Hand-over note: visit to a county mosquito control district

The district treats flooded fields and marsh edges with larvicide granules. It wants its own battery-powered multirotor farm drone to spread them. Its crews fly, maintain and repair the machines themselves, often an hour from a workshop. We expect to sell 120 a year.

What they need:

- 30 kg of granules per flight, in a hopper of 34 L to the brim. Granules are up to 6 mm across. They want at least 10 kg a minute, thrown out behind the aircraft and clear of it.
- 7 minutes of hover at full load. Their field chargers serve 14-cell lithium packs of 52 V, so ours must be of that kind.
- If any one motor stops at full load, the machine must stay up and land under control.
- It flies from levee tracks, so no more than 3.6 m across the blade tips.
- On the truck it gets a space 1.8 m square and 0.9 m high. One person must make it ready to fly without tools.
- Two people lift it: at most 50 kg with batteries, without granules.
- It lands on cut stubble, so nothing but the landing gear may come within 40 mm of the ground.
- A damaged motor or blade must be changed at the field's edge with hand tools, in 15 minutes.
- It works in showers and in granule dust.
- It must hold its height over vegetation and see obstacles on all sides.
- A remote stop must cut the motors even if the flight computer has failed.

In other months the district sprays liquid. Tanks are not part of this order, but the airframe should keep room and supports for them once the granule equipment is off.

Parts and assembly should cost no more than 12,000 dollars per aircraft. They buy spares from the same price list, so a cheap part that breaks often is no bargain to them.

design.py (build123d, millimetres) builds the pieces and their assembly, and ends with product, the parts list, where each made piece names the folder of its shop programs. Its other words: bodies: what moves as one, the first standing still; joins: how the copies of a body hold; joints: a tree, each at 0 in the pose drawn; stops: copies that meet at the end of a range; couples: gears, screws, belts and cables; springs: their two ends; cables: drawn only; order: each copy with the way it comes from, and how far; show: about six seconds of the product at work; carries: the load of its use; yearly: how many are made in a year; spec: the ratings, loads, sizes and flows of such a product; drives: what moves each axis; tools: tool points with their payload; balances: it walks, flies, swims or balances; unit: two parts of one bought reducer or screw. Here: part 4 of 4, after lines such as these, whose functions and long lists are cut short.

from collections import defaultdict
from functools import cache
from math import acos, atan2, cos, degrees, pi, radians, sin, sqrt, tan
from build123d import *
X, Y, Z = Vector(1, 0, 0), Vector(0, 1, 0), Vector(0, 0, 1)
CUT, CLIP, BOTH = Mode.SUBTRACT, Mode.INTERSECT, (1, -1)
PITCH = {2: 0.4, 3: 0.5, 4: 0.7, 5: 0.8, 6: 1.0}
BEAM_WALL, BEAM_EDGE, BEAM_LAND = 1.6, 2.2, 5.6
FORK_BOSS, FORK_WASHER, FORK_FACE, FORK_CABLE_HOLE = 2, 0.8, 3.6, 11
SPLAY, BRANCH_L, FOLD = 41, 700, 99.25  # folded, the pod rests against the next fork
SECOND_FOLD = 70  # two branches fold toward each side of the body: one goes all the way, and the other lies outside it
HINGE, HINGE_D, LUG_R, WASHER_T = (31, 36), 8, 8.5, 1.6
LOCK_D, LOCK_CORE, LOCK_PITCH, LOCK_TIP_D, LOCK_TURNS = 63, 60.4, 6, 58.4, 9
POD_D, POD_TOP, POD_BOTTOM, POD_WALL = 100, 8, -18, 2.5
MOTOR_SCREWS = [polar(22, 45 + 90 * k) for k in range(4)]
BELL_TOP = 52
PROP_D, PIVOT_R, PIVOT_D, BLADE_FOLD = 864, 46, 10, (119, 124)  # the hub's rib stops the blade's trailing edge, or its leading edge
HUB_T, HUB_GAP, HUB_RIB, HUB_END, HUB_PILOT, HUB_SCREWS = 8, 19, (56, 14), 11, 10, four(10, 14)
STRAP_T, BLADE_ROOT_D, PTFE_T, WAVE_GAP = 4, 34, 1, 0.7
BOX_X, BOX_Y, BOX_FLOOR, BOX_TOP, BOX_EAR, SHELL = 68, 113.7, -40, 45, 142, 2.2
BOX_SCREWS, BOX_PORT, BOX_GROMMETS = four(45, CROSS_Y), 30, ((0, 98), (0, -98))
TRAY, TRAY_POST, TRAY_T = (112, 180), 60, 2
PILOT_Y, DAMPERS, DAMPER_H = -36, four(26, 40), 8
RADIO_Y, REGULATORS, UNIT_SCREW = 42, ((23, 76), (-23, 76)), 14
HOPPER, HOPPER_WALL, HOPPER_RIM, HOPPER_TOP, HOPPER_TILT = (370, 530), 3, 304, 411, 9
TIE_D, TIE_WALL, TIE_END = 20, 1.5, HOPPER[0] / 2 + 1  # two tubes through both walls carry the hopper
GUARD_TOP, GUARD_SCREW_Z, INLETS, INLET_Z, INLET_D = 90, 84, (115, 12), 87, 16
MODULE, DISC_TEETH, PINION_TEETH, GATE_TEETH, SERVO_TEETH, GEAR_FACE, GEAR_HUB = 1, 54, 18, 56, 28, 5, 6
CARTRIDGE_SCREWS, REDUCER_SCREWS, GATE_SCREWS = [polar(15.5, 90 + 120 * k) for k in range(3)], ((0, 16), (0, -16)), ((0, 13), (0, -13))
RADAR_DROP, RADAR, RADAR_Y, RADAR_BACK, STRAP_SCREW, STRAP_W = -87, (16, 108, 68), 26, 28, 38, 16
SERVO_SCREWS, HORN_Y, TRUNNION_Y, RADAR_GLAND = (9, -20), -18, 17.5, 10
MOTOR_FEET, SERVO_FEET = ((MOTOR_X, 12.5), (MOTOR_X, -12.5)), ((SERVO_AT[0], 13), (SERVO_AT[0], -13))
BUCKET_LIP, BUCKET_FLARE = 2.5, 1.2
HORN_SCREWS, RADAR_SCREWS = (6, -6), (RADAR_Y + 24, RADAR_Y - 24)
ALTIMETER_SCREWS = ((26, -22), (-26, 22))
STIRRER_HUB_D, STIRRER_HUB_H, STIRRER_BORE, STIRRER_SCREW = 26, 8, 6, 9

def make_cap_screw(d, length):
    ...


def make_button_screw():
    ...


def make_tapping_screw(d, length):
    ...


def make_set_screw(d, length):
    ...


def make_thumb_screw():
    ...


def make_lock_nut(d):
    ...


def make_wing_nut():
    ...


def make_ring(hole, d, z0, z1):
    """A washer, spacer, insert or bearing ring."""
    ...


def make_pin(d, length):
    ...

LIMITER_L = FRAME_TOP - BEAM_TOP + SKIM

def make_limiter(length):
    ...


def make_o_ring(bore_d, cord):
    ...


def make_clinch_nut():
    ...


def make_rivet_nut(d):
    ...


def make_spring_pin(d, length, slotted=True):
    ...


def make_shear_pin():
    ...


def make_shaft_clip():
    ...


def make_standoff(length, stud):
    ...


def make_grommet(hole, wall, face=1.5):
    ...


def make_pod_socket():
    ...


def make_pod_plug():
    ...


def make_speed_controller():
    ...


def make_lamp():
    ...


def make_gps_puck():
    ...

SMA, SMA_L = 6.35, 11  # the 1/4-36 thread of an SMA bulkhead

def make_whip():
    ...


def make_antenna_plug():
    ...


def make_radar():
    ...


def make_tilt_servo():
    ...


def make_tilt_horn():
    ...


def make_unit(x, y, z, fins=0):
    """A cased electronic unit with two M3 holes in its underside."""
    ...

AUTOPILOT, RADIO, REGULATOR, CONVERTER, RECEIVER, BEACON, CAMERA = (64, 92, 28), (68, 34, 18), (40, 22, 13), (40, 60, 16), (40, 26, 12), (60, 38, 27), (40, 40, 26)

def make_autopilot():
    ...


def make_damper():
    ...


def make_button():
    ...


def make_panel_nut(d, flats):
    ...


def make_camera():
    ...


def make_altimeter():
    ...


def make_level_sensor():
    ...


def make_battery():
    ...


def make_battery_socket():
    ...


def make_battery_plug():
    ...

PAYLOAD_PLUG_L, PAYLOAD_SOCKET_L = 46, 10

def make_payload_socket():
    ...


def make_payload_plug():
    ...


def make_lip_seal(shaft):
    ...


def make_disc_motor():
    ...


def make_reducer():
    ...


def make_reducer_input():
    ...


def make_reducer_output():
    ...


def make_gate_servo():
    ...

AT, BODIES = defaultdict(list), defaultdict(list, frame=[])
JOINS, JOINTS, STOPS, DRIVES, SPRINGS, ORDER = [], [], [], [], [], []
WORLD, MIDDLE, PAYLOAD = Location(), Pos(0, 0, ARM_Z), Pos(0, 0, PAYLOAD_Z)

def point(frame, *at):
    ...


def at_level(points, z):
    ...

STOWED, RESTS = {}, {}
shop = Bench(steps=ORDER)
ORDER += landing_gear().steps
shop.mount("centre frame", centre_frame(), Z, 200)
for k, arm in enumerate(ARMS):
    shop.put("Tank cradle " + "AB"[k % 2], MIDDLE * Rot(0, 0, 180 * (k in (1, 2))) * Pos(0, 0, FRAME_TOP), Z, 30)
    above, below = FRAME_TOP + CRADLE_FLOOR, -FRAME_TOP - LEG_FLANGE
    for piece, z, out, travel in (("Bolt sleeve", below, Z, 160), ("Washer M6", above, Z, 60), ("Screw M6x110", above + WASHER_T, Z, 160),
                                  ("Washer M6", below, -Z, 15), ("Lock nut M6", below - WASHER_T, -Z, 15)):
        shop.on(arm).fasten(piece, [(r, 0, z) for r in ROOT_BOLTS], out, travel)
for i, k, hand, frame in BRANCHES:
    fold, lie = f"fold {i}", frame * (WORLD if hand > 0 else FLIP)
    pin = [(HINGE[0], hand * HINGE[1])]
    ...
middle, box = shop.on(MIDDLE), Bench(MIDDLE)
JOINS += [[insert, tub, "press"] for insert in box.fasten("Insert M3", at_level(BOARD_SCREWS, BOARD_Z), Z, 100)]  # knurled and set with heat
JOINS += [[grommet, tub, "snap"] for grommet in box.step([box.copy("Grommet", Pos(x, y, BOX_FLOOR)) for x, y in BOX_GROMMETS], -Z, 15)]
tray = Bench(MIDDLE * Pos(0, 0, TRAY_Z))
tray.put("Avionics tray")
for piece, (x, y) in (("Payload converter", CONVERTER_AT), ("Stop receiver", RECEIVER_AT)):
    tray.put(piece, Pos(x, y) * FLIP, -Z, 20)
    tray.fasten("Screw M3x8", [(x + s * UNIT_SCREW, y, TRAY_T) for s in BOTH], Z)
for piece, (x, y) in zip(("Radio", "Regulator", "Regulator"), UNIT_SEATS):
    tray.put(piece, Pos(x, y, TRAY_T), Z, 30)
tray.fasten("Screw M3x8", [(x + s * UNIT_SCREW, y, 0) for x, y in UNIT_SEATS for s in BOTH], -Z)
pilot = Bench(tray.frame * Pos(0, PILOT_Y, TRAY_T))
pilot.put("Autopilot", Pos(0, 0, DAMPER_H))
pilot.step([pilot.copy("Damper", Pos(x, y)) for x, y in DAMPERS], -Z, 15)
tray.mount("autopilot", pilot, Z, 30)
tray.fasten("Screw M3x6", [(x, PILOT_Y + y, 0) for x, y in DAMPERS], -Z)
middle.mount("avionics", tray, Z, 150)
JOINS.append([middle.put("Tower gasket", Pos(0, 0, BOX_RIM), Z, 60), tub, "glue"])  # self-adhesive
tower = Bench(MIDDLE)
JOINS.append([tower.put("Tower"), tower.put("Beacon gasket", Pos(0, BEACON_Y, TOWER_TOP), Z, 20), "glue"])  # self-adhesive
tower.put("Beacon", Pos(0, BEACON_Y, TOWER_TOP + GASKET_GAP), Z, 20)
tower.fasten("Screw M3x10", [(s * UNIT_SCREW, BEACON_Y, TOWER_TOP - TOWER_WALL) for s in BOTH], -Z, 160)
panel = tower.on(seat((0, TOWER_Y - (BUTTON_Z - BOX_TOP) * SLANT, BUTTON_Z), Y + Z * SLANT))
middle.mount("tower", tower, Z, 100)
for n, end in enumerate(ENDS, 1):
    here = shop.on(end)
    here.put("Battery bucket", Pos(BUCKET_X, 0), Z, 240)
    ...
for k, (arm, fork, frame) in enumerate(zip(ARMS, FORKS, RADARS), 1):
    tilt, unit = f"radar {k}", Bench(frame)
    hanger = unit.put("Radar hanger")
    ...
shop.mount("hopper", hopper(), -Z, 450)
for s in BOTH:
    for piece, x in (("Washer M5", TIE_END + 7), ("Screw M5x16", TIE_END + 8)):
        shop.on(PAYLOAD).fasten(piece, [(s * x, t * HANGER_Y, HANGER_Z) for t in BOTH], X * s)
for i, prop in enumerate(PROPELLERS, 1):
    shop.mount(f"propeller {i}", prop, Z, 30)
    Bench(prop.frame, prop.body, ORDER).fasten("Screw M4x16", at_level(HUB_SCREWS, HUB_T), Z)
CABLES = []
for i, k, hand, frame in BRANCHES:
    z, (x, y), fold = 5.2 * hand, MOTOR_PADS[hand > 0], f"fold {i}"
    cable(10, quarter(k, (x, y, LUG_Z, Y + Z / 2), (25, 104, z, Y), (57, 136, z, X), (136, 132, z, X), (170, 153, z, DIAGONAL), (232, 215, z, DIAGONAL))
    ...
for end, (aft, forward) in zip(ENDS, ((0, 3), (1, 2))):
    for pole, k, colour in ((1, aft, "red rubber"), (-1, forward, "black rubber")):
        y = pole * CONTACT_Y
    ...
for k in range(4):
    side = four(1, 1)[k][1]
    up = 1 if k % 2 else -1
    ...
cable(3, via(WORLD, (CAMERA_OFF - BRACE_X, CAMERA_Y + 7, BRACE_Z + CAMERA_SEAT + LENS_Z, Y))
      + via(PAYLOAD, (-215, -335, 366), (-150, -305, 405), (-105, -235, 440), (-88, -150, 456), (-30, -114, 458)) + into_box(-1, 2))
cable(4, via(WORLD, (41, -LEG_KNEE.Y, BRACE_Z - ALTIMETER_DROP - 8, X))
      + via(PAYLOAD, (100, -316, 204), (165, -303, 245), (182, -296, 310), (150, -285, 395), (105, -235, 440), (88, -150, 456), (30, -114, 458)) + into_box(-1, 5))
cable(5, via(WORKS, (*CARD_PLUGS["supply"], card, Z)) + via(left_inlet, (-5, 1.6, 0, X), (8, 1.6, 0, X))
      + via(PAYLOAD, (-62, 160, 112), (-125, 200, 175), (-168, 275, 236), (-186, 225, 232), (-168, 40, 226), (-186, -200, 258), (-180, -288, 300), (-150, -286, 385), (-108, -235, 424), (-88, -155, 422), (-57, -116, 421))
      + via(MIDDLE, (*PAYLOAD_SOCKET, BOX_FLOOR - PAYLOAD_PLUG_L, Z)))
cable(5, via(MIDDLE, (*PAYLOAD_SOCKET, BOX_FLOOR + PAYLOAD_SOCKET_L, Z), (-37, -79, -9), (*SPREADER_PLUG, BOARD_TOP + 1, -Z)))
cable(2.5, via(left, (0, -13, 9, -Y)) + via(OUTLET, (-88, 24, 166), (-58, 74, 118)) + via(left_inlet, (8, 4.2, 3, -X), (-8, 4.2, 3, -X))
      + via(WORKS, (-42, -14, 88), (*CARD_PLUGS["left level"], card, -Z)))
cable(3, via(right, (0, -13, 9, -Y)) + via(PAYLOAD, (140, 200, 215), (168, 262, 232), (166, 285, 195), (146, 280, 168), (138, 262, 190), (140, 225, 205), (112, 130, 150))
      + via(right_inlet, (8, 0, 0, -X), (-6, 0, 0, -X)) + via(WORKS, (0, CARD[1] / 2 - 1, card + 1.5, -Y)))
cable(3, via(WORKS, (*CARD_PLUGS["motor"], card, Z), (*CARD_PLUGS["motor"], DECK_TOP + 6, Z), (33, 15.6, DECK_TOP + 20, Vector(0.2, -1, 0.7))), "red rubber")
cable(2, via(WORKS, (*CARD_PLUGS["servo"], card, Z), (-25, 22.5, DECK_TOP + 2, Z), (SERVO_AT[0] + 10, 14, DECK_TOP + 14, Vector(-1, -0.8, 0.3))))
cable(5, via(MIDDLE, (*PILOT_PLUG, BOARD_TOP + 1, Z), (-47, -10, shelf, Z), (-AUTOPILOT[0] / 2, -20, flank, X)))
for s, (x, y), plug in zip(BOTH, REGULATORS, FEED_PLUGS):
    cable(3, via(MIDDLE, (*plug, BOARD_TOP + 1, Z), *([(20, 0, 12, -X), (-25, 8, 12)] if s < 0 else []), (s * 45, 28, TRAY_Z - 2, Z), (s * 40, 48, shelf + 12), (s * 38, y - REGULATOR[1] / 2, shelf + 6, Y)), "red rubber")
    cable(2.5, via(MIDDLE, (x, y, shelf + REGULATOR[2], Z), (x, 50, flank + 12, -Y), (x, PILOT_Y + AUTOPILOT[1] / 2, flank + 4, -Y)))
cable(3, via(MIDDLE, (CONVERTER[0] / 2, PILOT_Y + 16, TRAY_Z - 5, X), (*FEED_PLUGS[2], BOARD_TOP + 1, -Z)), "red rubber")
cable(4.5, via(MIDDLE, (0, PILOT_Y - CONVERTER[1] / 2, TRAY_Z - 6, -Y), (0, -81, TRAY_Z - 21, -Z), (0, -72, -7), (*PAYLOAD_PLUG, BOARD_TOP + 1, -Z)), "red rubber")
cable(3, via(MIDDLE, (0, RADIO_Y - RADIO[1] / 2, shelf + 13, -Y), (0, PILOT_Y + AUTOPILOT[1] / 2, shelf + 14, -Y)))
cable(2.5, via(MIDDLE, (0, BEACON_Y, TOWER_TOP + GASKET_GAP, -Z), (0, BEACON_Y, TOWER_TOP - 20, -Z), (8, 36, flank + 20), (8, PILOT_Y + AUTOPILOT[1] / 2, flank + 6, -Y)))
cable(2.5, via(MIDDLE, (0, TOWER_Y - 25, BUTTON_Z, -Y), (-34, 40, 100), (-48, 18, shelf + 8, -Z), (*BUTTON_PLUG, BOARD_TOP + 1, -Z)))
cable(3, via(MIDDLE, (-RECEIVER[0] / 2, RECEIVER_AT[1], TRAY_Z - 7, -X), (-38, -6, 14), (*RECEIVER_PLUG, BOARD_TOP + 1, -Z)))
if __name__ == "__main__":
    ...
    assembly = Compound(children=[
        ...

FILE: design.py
        *[at * make_ring(12, 15.8, 0, 6) for at in AT["Motor bearing inner"]],  # Motor bearing inner
        *[at * make_shaft_clip() for at in AT["Shaft clip"]],  # Shaft clip
        *[at * make_speed_controller() for at in AT["Speed controller"]],  # Speed controller
        *[at * make_pod_socket() for at in AT["Pod socket"]],  # Pod socket
        *[at * make_pod_plug() for at in AT["Pod plug"]],  # Pod plug
        *[at * make_lamp() for at in AT["Lamp green"]],  # Lamp green
        *[at * make_lamp() for at in AT["Lamp red"]],  # Lamp red
        *[at * make_lamp() for at in AT["Lamp white"]],  # Lamp white

        *[at * make_ring(PIVOT_D + 0.2, 30, 0, PTFE_T) for at in AT["Blade washer"]],  # Blade washer
        *[at * make_ring(10.5, 20, 0, 0.5) for at in AT["Wave washer"]],  # Wave washer
        *[at * make_ring(8.4, 16, 0, WASHER_T) for at in AT["Thrust washer"]],  # Thrust washer
        *[at * make_spring_pin(4, 55, slotted=False) for at in AT["Tube pin"]],  # Tube pin
        *[at * make_gps_puck() for at in AT["GPS puck"]],  # GPS puck
        *[at * make_whip() for at in AT["Whip antenna"]],  # Whip antenna
        *[at * make_panel_nut(SMA, 8) for at in AT["Antenna nut"]],  # Antenna nut
        *[at * make_antenna_plug() for at in AT["Antenna plug"]],  # Antenna plug
        *[at * make_radar() for at in AT["Radar"]],  # Radar
        *[at * make_tilt_servo() for at in AT["Tilt servo"]],  # Tilt servo
        *[at * make_tilt_horn() for at in AT["Tilt horn"]],  # Tilt horn
        *[at * make_camera() for at in AT["Camera"]],  # Camera
        *[at * make_altimeter() for at in AT["Altimeter"]],  # Altimeter
        *[at * make_level_sensor() for at in AT["Level sensor"]],  # Level sensor
        *[at * make_autopilot() for at in AT["Autopilot"]],  # Autopilot
        *[at * make_damper() for at in AT["Damper"]],  # Damper
        *[at * make_unit(*RADIO, 14) for at in AT["Radio"]],  # Radio
        *[at * make_unit(*REGULATOR, 8) for at in AT["Regulator"]],  # Regulator
        *[at * make_unit(*CONVERTER, 8) for at in AT["Payload converter"]],  # Payload converter
        *[at * make_unit(*RECEIVER) for at in AT["Stop receiver"]],  # Stop receiver
        *[at * make_unit(*BEACON) for at in AT["Beacon"]],  # Beacon
        *[at * make_button() for at in AT["Arming button"]],  # Arming button
        *[at * make_panel_nut(16, 19) for at in AT["Button nut"]],  # Button nut
        *[at * make_battery() for at in AT["Battery"]],  # Battery
        *[at * make_battery_socket() for at in AT["Battery socket"]],  # Battery socket
        *[at * make_battery_plug() for at in AT["Battery plug"]],  # Battery plug
        *[at * make_payload_socket() for at in AT["Payload socket"]],  # Payload socket
        *[at * make_panel_nut(16, 20) for at in AT["Socket nut"]],  # Socket nut
        *[at * make_payload_plug() for at in AT["Payload plug"]],  # Payload plug
        *[at * make_grommet(BOX_PORT, BEAM_WALL, 2.2) for at in AT["Port grommet"]],  # Port grommet
        *[at * make_grommet(INLET_D, SHELL) for at in AT["Inlet grommet"]],  # Inlet grommet
        *[at * make_ring(3.2, 6, 0, 4) for at in AT["Pivot bush"]],  # Pivot bush
        *[at * make_grommet(20, SHELL) for at in AT["Grommet"]],  # Grommet
        *[at * make_standoff(TRAY_POST, 6) for at in AT["Tray post"]],  # Tray post
        *[at * make_standoff(22, 0) for at in AT["Deck post"]],  # Deck post
        *[at * make_ring(3.2, 6, 0, 4) for at in AT["Board spacer"]],  # Board spacer
        *[at * make_disc_motor() for at in AT["Disc motor"]],  # Disc motor
        *[at * make_pin(4, 35) for at in AT["Disc motor shaft"]],  # Disc motor shaft
        *[at * make_reducer() for at in AT["Reducer"]],  # Reducer
        *[at * make_reducer_input() for at in AT["Reducer input"]],  # Reducer input
        *[at * make_reducer_output() for at in AT["Reducer output"]],  # Reducer output
        *[at * make_gate_servo() for at in AT["Gate servo"]],  # Gate servo
        *[at * make_pin(6, 19) for at in AT["Gate servo shaft"]],  # Gate servo shaft
        *[at * make_ring(11, 16, 0, 5) for at in AT["Disc bearing outer"]],  # Disc bearing outer
        *[at * make_ring(8, 10.6, 0, 5) for at in AT["Disc bearing inner"]],  # Disc bearing inner
        *[at * make_lip_seal(8) for at in AT["Lip seal"]],  # Lip seal
        *[at * make_lip_seal(STIRRER_BORE) for at in AT["Stirrer seal"]],  # Stirrer seal
        *[at * make_o_ring(12, 2.65) for at in AT["Gate O-ring"]],  # Gate O-ring
        *[at * make_shear_pin() for at in AT["Shear pin"]],  # Shear pin
        *[at * make_spring_pin(3, 18) for at in AT["Drive pin"]],  # Drive pin
        *[at * make_wing_nut() for at in AT["Wing nut"]],  # Wing nut
        *[at * make_ring(4.3, 9, 0, FORK_WASHER) for at in AT["Washer M4"]],  # Washer M4
        *[at * make_ring(5.3, 10, 0, 1) for at in AT["Washer M5"]],  # Washer M5
        *[at * make_ring(6.4, 12, 0, WASHER_T) for at in AT["Washer M6"]],  # Washer M6
        *[at * make_limiter(LIMITER_L) for at in AT["Limiter"]],  # Limiter
        *[at * make_limiter(LIMITER_L + BUCKET_LIP) for at in AT["Long limiter"]],  # Long limiter
        *[at * make_thumb_screw() for at in AT["Thumb screw"]],  # Thumb screw
        *[at * make_rivet_nut(3) for at in AT["Rivet nut M3"]],  # Rivet nut M3
        *[at * make_rivet_nut(5) for at in AT["Rivet nut M5"]],  # Rivet nut M5
        *[at * make_clinch_nut() for at in AT["Clinch nut M4"]],  # Clinch nut M4
        *[at * make_ring(3, 4, -5, 0) for at in AT["Insert M3"]],  # Insert M3
        *[at * make_ring(5, TIE_D - 2 * TIE_WALL, -14, 0) for at in AT["Tube insert"]],  # Tube insert
        *[at * make_cap_screw(2, 6) for at in AT["Screw M2x6"]],  # Screw M2x6
        *[at * make_cap_screw(3, 6) for at in AT["Screw M3x6"]],  # Screw M3x6
        *[at * make_cap_screw(3, 8) for at in AT["Screw M3x8"]],  # Screw M3x8
        *[at * make_cap_screw(3, 10) for at in AT["Screw M3x10"]],  # Screw M3x10
        *[at * make_cap_screw(3, 16) for at in AT["Screw M3x16"]],  # Screw M3x16
        *[at * make_cap_screw(4, 8) for at in AT["Screw M4x8"]],  # Screw M4x8
        *[at * make_cap_screw(4, 10) for at in AT["Screw M4x10"]],  # Screw M4x10
        *[at * make_cap_screw(4, 12) for at in AT["Screw M4x12"]],  # Screw M4x12
        *[at * make_cap_screw(4, 16) for at in AT["Screw M4x16"]],  # Screw M4x16
        *[at * make_cap_screw(4, 20) for at in AT["Screw M4x20"]],  # Screw M4x20
        *[at * make_cap_screw(4, 40) for at in AT["Screw M4x40"]],  # Screw M4x40
        *[at * make_cap_screw(5, 12) for at in AT["Screw M5x12"]],  # Screw M5x12
        *[at * make_cap_screw(5, 16) for at in AT["Screw M5x16"]],  # Screw M5x16
        *[at * make_cap_screw(5, 45) for at in AT["Screw M5x45"]],  # Screw M5x45
        *[at * make_cap_screw(6, 30) for at in AT["Screw M6x30"]],  # Screw M6x30
        *[at * make_cap_screw(6, 85) for at in AT["Screw M6x85"]],  # Screw M6x85
        *[at * make_cap_screw(6, 110) for at in AT["Screw M6x110"]],  # Screw M6x110
        *[at * make_button_screw() for at in AT["Button screw M4x8"]],  # Button screw M4x8
        *[at * make_set_screw(3, 5) for at in AT["Set screw M3x5"]],  # Set screw M3x5
        *[at * make_set_screw(3, 8) for at in AT["Set screw M3x8"]],  # Set screw M3x8
        *[at * make_tapping_screw(2.9, 9.5) for at in AT["Tapping screw"]],  # Tapping screw
        *[at * make_tapping_screw(2.9, 13) for at in AT["Long tapping screw"]],  # Long tapping screw
        *[at * make_tapping_screw(2.2, 6.5) for at in AT["Servo screw"]],  # Servo screw
        *[at * make_lock_nut(4) for at in AT["Lock nut M4"]],  # Lock nut M4
        *[at * make_lock_nut(5) for at in AT["Lock nut M5"]],  # Lock nut M5
        *[at * make_lock_nut(6) for at in AT["Lock nut M6"]],  # Lock nut M6
    ])


def male(d, start, end, pitch=None):
    return {"male": True, "d": d, "pitch": pitch or PITCH[d], "from": list(start), "to": list(end)}


def tapped(d, mouths, depth, pitch=None):
    return [{**male(d, at, Vector(at) + depth, pitch), "male": False} for at in mouths]


def made(folder, material, finish, **more):
    return {"folder": folder, "material": material, "finish": finish, **more}


def bought(name, finish=None, grams=None, **more):
    return {"bought": name, **({"finish": finish} if finish else {}), **({"grams": grams} if grams else {}), **more}


FILLED_NYLON, ALUMINIUM, SHEET_ALUMINIUM = "PA6-GF30", "aluminium 6061-T6", "aluminium 5052-H32"
STAINLESS = "stainless steel 304"
BLACK, ANODISED, WHITE = "#1d1e20 plastic", "#17181a anodised", "white plastic"
UNIT_FEET = tapped(3, [(s * UNIT_SCREW, 0, 0) for s in BOTH], Z * 8)
MOTOR = "brushless outer-rotor motor 9025, 52 V 100 rpm/V 1800 W continuous, 4200 W for 10 s"
DISC_MOTOR = "brushless DC motor 12 V 40 W 3750 rpm with built-in driver, 9 A limit, PWM input and tacho output"
EIGHT = range(1, 9)
STOW = {joint: value for moves in STOWED.values() for joint, value in moves.items()}


def flying(turns, disc, gate, tilt):
    return {**{f"rotor {i}": 360 * turns for i in EIGHT}, **{f"radar {k}": tilt for k in range(1, 5)}, "disc": 360 * disc, "gate": gate}


product = {
    "name": "Farm octocopter with granule spreader",
    "yearly": 120,
    "pieces": {
        "Corner block": made("corner_block", FILLED_NYLON, BLACK),
        "Socket cap": made("socket_cap", FILLED_NYLON, BLACK),
        "Side beam": made("side_beam", ALUMINIUM, ANODISED),
        "Cross beam": made("cross_beam", ALUMINIUM, ANODISED),
        "Tank cradle A": made("tank_cradle_a", "PA12", BLACK),
        "Tank cradle B": made("tank_cradle_b", "PA12", BLACK),
        "Cable clip": made("cable_clip", "PA12", BLACK),
        "Root arm": made("root_arm", ALUMINIUM, ANODISED),
        "Fork": made("fork", FILLED_NYLON, BLACK),
        "Knuckle": made("knuckle", FILLED_NYLON, BLACK),
        "Collar": made("collar", FILLED_NYLON, BLACK),
        "Hinge sleeve": made("hinge_sleeve", STAINLESS, "stainless steel"),
        "Bolt sleeve": made("bolt_sleeve", STAINLESS, "stainless steel"),
        "Blade sleeve": made("blade_sleeve", STAINLESS, "stainless steel"),
        "Hose peg": made("hose_peg", "PA12", BLACK),
        "Root clip": made("root_clip", "PA12", BLACK),
        "Pod base": made("pod_base", "aluminium A380", "#17181a paint"),
        "Pod plate": made("pod_plate", SHEET_ALUMINIUM, ANODISED),
        "Propeller hub": made("propeller_hub", ALUMINIUM, ANODISED),
        "Blade strap": made("blade_strap", ALUMINIUM, ANODISED),
        "Blade CCW": made("blade_ccw", FILLED_NYLON, "#2a2b2d plastic"),
        "Blade CW": made("blade_cw", FILLED_NYLON, "#2a2b2d plastic"),
        "Skid hoop": made("skid_hoop", ALUMINIUM, ANODISED),
        "Skid sleeve": made("skid_sleeve", "foam", "#3a3a3c rubber"),
        "Leg socket A": made("leg_socket_a", "PA12", BLACK),
        "Leg socket B": made("leg_socket_b", "PA12", BLACK),
        "Brace clamp A": made("brace_clamp_a", "PA12", BLACK),
        "Brace clamp B": made("brace_clamp_b", "PA12", BLACK),
        "Nose cover": made("nose_cover", "ASA", WHITE),
        "Cover hoop": made("cover_hoop", SHEET_ALUMINIUM, ANODISED),
        "Electronics box": made("electronics_box", "ASA", BLACK),
        "Tower gasket": made("tower_gasket", "foam", "black rubber"),
        "Beacon gasket": made("beacon_gasket", "foam", "black rubber"),
        "Tower": made("tower", "ASA", WHITE),
        "Avionics tray": made("avionics_tray", SHEET_ALUMINIUM, "aluminium"),
        "Hub board": made("hub_board", "FR4", "green plastic"),
        "Battery bucket": made("battery_bucket", FILLED_NYLON, BLACK),
        "Battery keeper": made("battery_keeper", ALUMINIUM, ANODISED),
        "Keeper spring": made("keeper_spring", STAINLESS, "stainless steel"),
        "Socket stand": made("socket_stand", "PA12", BLACK),
        "Socket cover": made("socket_cover", "PA12", BLACK),
        "Antenna post": made("antenna_post", "PA12", BLACK),
        "Whip foot": made("whip_foot", "PA12", BLACK),
        "Radar strap": made("radar_strap", "PA12", BLACK),
        "Radar hanger": made("radar_hanger", "PA12", BLACK),
        "Radar cradle": made("radar_cradle", "PA12", BLACK),
        "Camera clamp": made("camera_clamp", "PA12", BLACK),
        "Camera case": made("camera_case", "PA12", WHITE),
        "Altimeter cage": made("altimeter_cage", "PA12", BLACK),
        "Hopper": made("hopper", "HDPE", "#eeeee8 plastic"),
        "Tie bar": made("tie_bar", ALUMINIUM, ANODISED),
        "Filler cap": made("filler_cap", "PA12", BLACK),
        "Front filler cap": made("front_filler_cap", "PA12", BLACK),
        "Hopper hanger": made("hopper_hanger", "PA12", BLACK),
        "Spreader housing": made("spreader_housing", "PA12", BLACK),
        "Spreader guard": made("spreader_guard", "PA12", BLACK),
        "Spreader disc": made("spreader_disc", "PA12", "#8d8f90 plastic"),
        "Base plate": made("base_plate", SHEET_ALUMINIUM, ANODISED),
        "Drive deck": made("drive_deck", SHEET_ALUMINIUM, "aluminium"),
        "Port plate": made("port_plate", STAINLESS, "stainless steel"),
        "Port gasket": made("port_gasket", "foam", "black rubber"),
        "Gate": made("gate", STAINLESS, "stainless steel"),
        "Gate hub": made("gate_hub", "stainless steel 303", "stainless steel"),
        "Stirrer": made("stirrer", STAINLESS, "stainless steel"),
        "Stirrer hub": made("stirrer_hub", ALUMINIUM, "aluminium"),
        "Bearing cartridge": made("bearing_cartridge", ALUMINIUM, "aluminium"),
        "Bearing spacer": made("bearing_spacer", ALUMINIUM, "aluminium"),
        "Disc shaft": made("disc_shaft", "stainless steel 303", "stainless steel"),
        "Disc gear": made("disc_gear", "acetal (POM)", WHITE),
        "Motor pinion": made("motor_pinion", "brass C360", "brass"),
        "Gate gear": made("gate_gear", "acetal (POM)", WHITE),
        "Servo gear": made("servo_gear", "brass C360", "brass"),
        "Spreader board": made("spreader_board", "FR4", "green plastic"),
        "Branch tube": bought("woven carbon tube 45 x 41 x 608, ends ground h9 on a glass ply", "#26272a plastic", 250, material="carbon fibre"),
        "Long brace": bought("woven carbon tube 22 x 19 x 768", "#26272a plastic", 113, material="carbon fibre"),
        "Cross brace": bought("woven carbon tube 22 x 19 x 384", "#26272a plastic", 57, material="carbon fibre"),
        "Motor stator": bought(MOTOR, "copper", 540, threads=tapped(4, at_level(MOTOR_SCREWS, POD_TOP), Z * 6)),
        "Motor bell": bought(MOTOR, ANODISED, 295, threads=tapped(4, at_level(HUB_SCREWS, BELL_TOP), Z * -9)),
        "Motor bearing outer": bought("BEARING 6901"),
        "Motor bearing inner": bought("BEARING 6901"),
        "Shaft clip": bought("DIN6799 9"),
        "Speed controller": bought("potted field-oriented speed controller 14S 80 A, 120 A peak, with lamp output", "#24442c plastic", 85),
        "Pod socket": bought("XT90 (2+2) socket with two signal pins, 45 A, 90 A peak", "#d9b52b plastic", 8),
        "Pod plug": bought("XT90 (2+2) plug with two signal pins, 45 A, 90 A peak", "#d9b52b plastic", 9),
        "Lamp green": bought("LED navigation lamp 12 V 1 W, green", "#8fe0a0 plastic", 12),
        "Lamp red": bought("LED navigation lamp 12 V 1 W, red", "#e88478 plastic", 12),
        "Lamp white": bought("LED navigation lamp 12 V 1 W, white", "#e8e8e8 plastic", 12),
        "Blade washer": bought("steel-backed PTFE friction washer 10.2 x 30 x 1", "stainless steel", 4),
        "Wave washer": bought("wave spring washer 10.5 x 20 x 0.5, stainless", "stainless steel", 0.9),
        "Thrust washer": bought("NYLON M8"),
        "Tube pin": bought("coiled spring pin ISO 8748 4 x 55, stainless", "stainless steel", 3.6),
        "GPS puck": bought("RTK satellite receiver with compass, 5 V 1 W", "#34363a plastic", 55),
        "Whip antenna": bought("whip antenna 900 MHz with SMA bulkhead", BLACK, 22, threads=[male(SMA, (0, 0, 0), (0, 0, -SMA_L), 0.706)]),
        "Antenna nut": bought("panel nut 1/4-36", "brass", 0.6, threads=tapped(SMA, [(0, 0, 0)], Z * 3, 0.706)),
        "Antenna plug": bought("SMA crimp plug for RG316", "brass", 3, threads=tapped(SMA, [(0, 0, 4)], Z * -4, 0.706)),
        "Radar": bought("obstacle radar 24 GHz, 12 V 2 W", "#55575b plastic", 95, threads=tapped(3, [(RADAR_BACK, y, 0) for y in RADAR_SCREWS], X * 8)),
        "Tilt servo": bought("micro servo 5 V 0.3 N m", "#1c5fc0 plastic", 13),
        "Tilt horn": bought("micro servo 5 V 0.3 N m", "aluminium", 2, threads=tapped(2, [(0, HORN_Y, z) for z in HORN_SCREWS], Y * 3)),
        "Camera": bought("pilot camera 720p, 12 V 2 W", BLACK, 45, threads=UNIT_FEET),
        "Altimeter": bought("height radar 24 GHz, 12 V 2 W", BLACK, 85, threads=tapped(3, at_level(ALTIMETER_SCREWS, 0), Z * -8)),
        "Level sensor": bought("capacitive level sensor 5 V", BLACK, 18),
        "Autopilot": bought("autopilot with three inertial sensors, 5.3 V 6 W", "#6a6c70 paint", 190, threads=tapped(3, at_level(DAMPERS, 0), Z * 7)),
        "Damper": bought("rubber bobbin mount 10 x 8, M3", "#2fb8b0 plastic", 2, threads=[male(3, (0, 0, DAMPER_H), (0, 0, DAMPER_H + 5))] + tapped(3, [(0, 0, 0)], Z * 5)),
        "Radio": bought("data and video radio, 5.3 V 5 W", "aluminium", 70, threads=UNIT_FEET),
        "Regulator": bought("step-down regulator 100 V to 5.3 V 8 A", "#b03028 paint", 25, threads=UNIT_FEET),
        "Payload converter": bought("isolated converter 100 V to 12 V 15 A", "aluminium", 90, threads=UNIT_FEET),
        "Stop receiver": bought("remote stop receiver 12 V 0.5 W with a normally closed relay contact", BLACK, 20, threads=UNIT_FEET),
        "Beacon": bought("remote identification beacon, 5 V 1 W", BLACK, 35, threads=UNIT_FEET),
        "Arming button": bought("sealed latching push button switch 16 mm, normally closed, 5 V", "red plastic", 12, threads=[male(16, (0, 0, 0), (0, 0, -24), 1)]),
        "Button nut": bought("panel nut M16 x 1", "stainless steel", 3, threads=tapped(16, [(0, 0, 0)], Z * 3, 1)),
        "Battery": bought("hard-cased lithium battery 14S 52 V 15 Ah 25 C with protection board, fuse, thermistor and CAN gauge", "#3c3e42 plastic", 5100),
        "Battery socket": bought("QS12 anti-spark socket with signal pins, 250 A, 500 A peak", "#d98a2b plastic", 48),
        "Battery plug": bought("QS12 plug with signal pins, 250 A, 500 A peak", BLACK, 45),
        "Payload socket": bought("M12 L-coded five-pin panel socket 16 A", "chrome", 16, threads=[male(16, (0, 0, 0), (0, 0, -PAYLOAD_SOCKET_L), 1.5)] + tapped(12, [(0, 0, 10)], Z * -8, 1)),
        "Socket nut": bought("panel nut M16 x 1.5", "chrome", 4, threads=tapped(16, [(0, 0, 0)], Z * 3, 1.5)),
        "Payload plug": bought("M12 L-coded five-pin plug 16 A with cable clamp", "chrome", 22, threads=[male(12, (0, 0, 10), (0, 0, 3), 1)]),
        "Port grommet": bought("cable grommet for a 30 mm hole", "black rubber", 2, material="rubber EPDM"),
        "Inlet grommet": bought("cable grommet for a 16 mm hole", "black rubber", 0.9, material="rubber EPDM"),
        "Pivot bush": bought("brass spacer 3.2 x 6 x 4", "brass", 0.7),
        "Grommet": bought("cable grommet for a 20 mm hole", "black rubber", 1, material="rubber EPDM"),
        "Tray post": bought("hexagon spacer M3 x 60, male and female", "aluminium", 4, threads=[male(3, (0, 0, 0), (0, 0, -6))] + tapped(3, [(0, 0, TRAY_POST)], Z * -10)),
        "Deck post": bought("hexagon spacer M3 x 22, female", "aluminium", 1.2, threads=tapped(3, [(0, 0, 0)], Z * 22)),
        "Board spacer": bought("nylon spacer 3.2 x 6 x 4", WHITE, 0.1),
        "Disc motor": bought(DISC_MOTOR, "zinc steel", 105, threads=tapped(3, [(0, y, 0) for _, y in MOTOR_FEET], Z * 8)),
        "Disc motor shaft": bought(DISC_MOTOR, "stainless steel", 3.5),
        "Reducer": bought("planetary reducer 28 mm, 16:1", "zinc steel", 55, threads=tapped(3, at_level(REDUCER_SCREWS, 0), Z * 8)),
        "Reducer input": bought("planetary reducer 28 mm, 16:1", "stainless steel", 8),
        "Reducer output": bought("planetary reducer 28 mm, 16:1", "stainless steel", 15),
        "Gate servo": bought("low-profile servo 12 V 1.2 N m with position feedback", BLACK, 42, threads=tapped(3, [(0, y, 0) for _, y in SERVO_FEET], Z * 8)),
        "Gate servo shaft": bought("low-profile servo 12 V 1.2 N m with position feedback", "stainless steel", 4),
        "Disc bearing outer": bought("BEARING 688"),
        "Disc bearing inner": bought("BEARING 688"),
        "Lip seal": bought("shaft seal 8 x 14 x 4", "black rubber", 1, material="rubber NBR"),
        "Stirrer seal": bought("shaft seal 6 x 12 x 4", "black rubber", 0.8, material="rubber NBR"),
        "Gate O-ring": bought("ORING 12x2.65"),
        "Shear pin": bought("soft aluminium shear pin 2 x 26, knurled at one end", "aluminium", 0.2),
        "Drive pin": bought("slotted spring pin ISO 8752 3 x 18, stainless", "stainless steel", 0.6),
        "Wing nut": bought("DIN315 M5"),
        "Washer M4": bought("ISO7089 M4"),
        "Washer M5": bought("ISO7089 M5"),
        "Washer M6": bought("ISO7089 M6"),
        "Limiter": bought("flanged compression limiter 5.2 x 8 x 4.4", "blackened steel", 1.7),
        "Long limiter": bought("flanged compression limiter 5.2 x 8 x 6.9", "blackened steel", 2.3),
        "Thumb screw": bought("knurled thumb screw DIN 464 M5 x 16", "blackened steel", 16, threads=[male(5, (0, 0, 0), (0, 0, -16))]),
        "Rivet nut M3": bought("blind rivet nut M3", "aluminium", 0.4, threads=tapped(3, [(0, 0, 1)], Z * -9)),
        "Rivet nut M5": bought("blind rivet nut M5", "aluminium", 1, threads=tapped(5, [(0, 0, 1)], Z * -11)),
        "Clinch nut M4": bought("CLINCH M4"),
        "Insert M3": bought("INSERT M3x5"),
        "Tube insert": bought("knurled threaded insert M5 for 20 x 1.5 tube", "aluminium", 8, threads=tapped(5, [(0, 0, 0)], Z * -14)),
        "Screw M2x6": bought("ISO4762 M2x6", "stainless steel"),
        "Screw M3x6": bought("ISO4762 M3x6", "stainless steel"),
        "Screw M3x8": bought("ISO4762 M3x8", "stainless steel"),
        "Screw M3x10": bought("ISO4762 M3x10", "stainless steel"),
        "Screw M3x16": bought("ISO4762 M3x16", "stainless steel"),
        "Screw M4x8": bought("ISO4762 M4x8", "stainless steel"),
        "Screw M4x10": bought("ISO4762 M4x10", "stainless steel"),
        "Screw M4x12": bought("ISO4762 M4x12", "stainless steel"),
        "Screw M4x16": bought("ISO4762 M4x16", "stainless steel"),
        "Screw M4x20": bought("ISO4762 M4x20", "stainless steel"),

        "Screw M4x40": bought("ISO4762 M4x40", "stainless steel"),
        "Screw M5x12": bought("ISO4762 M5x12", "stainless steel"),
        "Screw M5x16": bought("ISO4762 M5x16", "stainless steel"),
        "Screw M5x45": bought("ISO4762 M5x45", "stainless steel"),
        "Screw M6x30": bought("ISO4762 M6x30", "stainless steel"),
        "Screw M6x85": bought("ISO4762 M6x85", "stainless steel"),
        "Screw M6x110": bought("ISO4762 M6x110", "stainless steel"),
        "Button screw M4x8": bought("ISO7380 M4x8", "stainless steel"),
        "Set screw M3x5": bought("ISO4026 M3x5"),
        "Set screw M3x8": bought("ISO4026 M3x8"),
        "Tapping screw": bought("TAPPING 2.9x9.5"),
        "Long tapping screw": bought("TAPPING 2.9x13"),
        "Servo screw": bought("TAPPING 2.2x6.5"),
        "Lock nut M4": bought("ISO10511 M4"),
        "Lock nut M5": bought("ISO7040 M5"),
        "Lock nut M6": bought("ISO7040 M6"),
    },
    "bodies": dict(BODIES),
    "joins": JOINS,
    "joints": JOINTS,
    "stops": STOPS,
    "springs": SPRINGS,
    "couples": [
        {"follows": "disc motor", "drive": "disc", "ratio": -DISC_TEETH / PINION_TEETH, "between": ["Motor pinion-1", "Disc gear-1"]},
        {"follows": "stirrer", "drive": "disc", "ratio": 1 / 16, "between": ["Reducer output-1", "Reducer input-1"], "unit": True},
        {"follows": "gate servo", "drive": "gate", "ratio": -GATE_TEETH / SERVO_TEETH, "between": ["Servo gear-1", "Gate gear-1"]},
    ],
    "drives": DRIVES,
    "tools": [{"on": "Hopper-1", "at": point(PAYLOAD, 0, 0, HOPPER_RIM), "payload_kg": 30}],
    "balances": True,
    # 52 V, 185 A in hover: two 14S packs in parallel, each by a QS12 plug and two 16 mm2 leads (plus aft, minus forward) through the beams to studs on the hub board.
    #   Each pack reports its current, cells and heat on the CAN bus by a 2 mm lead. Two SMCJ60A hold surges under the 100 V of the regulators and capacitors.
    #   Rotors 1 to 8: screw terminals on the hub board, one braided 10 mm cable each (2 x 6 mm2, throttle, telemetry) through the arm, XT90 in the pod's neck,
    #   80 A controller, three phase leads, stator; the lamp hangs on its controller. The cable is threaded from the pod, lugs first.
    #   A rotor lifts 93 N at 3000 rpm on 23 A, 123 N on its continuous 35 A, and 209 N at 4500 rpm on 79 A; its controller measures this, and allows up to 39 A for 30 s and more for 10 s.
    #   A pack gives 93, 140 and 316 A. Six rotors carry the loaded aircraft within their continuous rating.
    # 5.3 V, 8 A, twice: fused feeds from the hub board to two regulators, each to the autopilot. It feeds radio and beacon, and by its 5 mm loom to the hub board
    #   the satellite receivers (through the root arms) and the four tilt servos, each by its own plug and resettable fuse. The whips go to the radio.
    # 12 V, 15 A: fused feed to the payload converter and back to the hub board; by a plug and a resettable fuse each to four radars, height radar, camera and stop receiver,
    #   and by a 12 A fuse, the payload plug and a 5 mm lead to the spreader board. There the disc motor (4 A, 9 A peak) has a slow 7 A fuse; gate servo, controller and
    #   both level sensors have their own. The controller sets the motor's speed input, and shuts the gate when the tacho says that the disc has stalled.
    #   The leads end there in unlike JST plugs: supply VH 2-way, disc motor VH 4-way, commands PH 4-way, gate servo XA 3-way, level sensors PH 3-way.
    # On the hub board unlike supplies have unlike plugs: 5 V satellite receivers GH 4-way, 5 V tilt servos PH 3-way, 12 V radars and stop receiver PH 4-way,
    #   12 V camera XA 3-way, 52 V feeds female XT30, 12 V return male XT30.
    # Stop: all eight throttle lines pass a gate on the hub board, which is open only while the loop through the latching button and the stop receiver is closed.
    #   The receiver has its own transmitter, so neither needs the autopilot. Pulling the battery plugs isolates. No axis has a brake.
    "cables": CABLES,
    "order": ORDER,
    "show": [
        {"move": flying(3, 1, 0, 20), "seconds": 1, "steady": True},
        {"move": flying(6, 3, 90, -20), "seconds": 1, "steady": True},
        {"move": flying(10, 6, 90, 10), "seconds": 1.3, "steady": True},
        {"move": flying(12, 7, 0, 0), "seconds": 0.8, "steady": True},
        {"move": {joint: value + 360 * 12 * joint.startswith("rotor") for joint, value in STOW.items()} | {f"collar {i}": 360 * LOCK_TURNS for i in EIGHT}, "seconds": 1.2},
        {"move": {f"fold {i}": FOLD for i in EIGHT[::2]}, "seconds": 1.1},
        {"move": {f"fold {i}": SECOND_FOLD for i in EIGHT[1::2]}, "seconds": 0.9},
    ],
    "carries": [{"on": ["Hopper-1"], "newtons": 295}],
    "spec": {
        "grams": 39700,
        "volts": 52,
        "watts": 9500,
        "run_hours": 0.12,
        "loads": [{"on": "Pod base-1", "newtons": 215, "way": [0, 0, 1]}],  # one rotor's peak thrust
    },
}
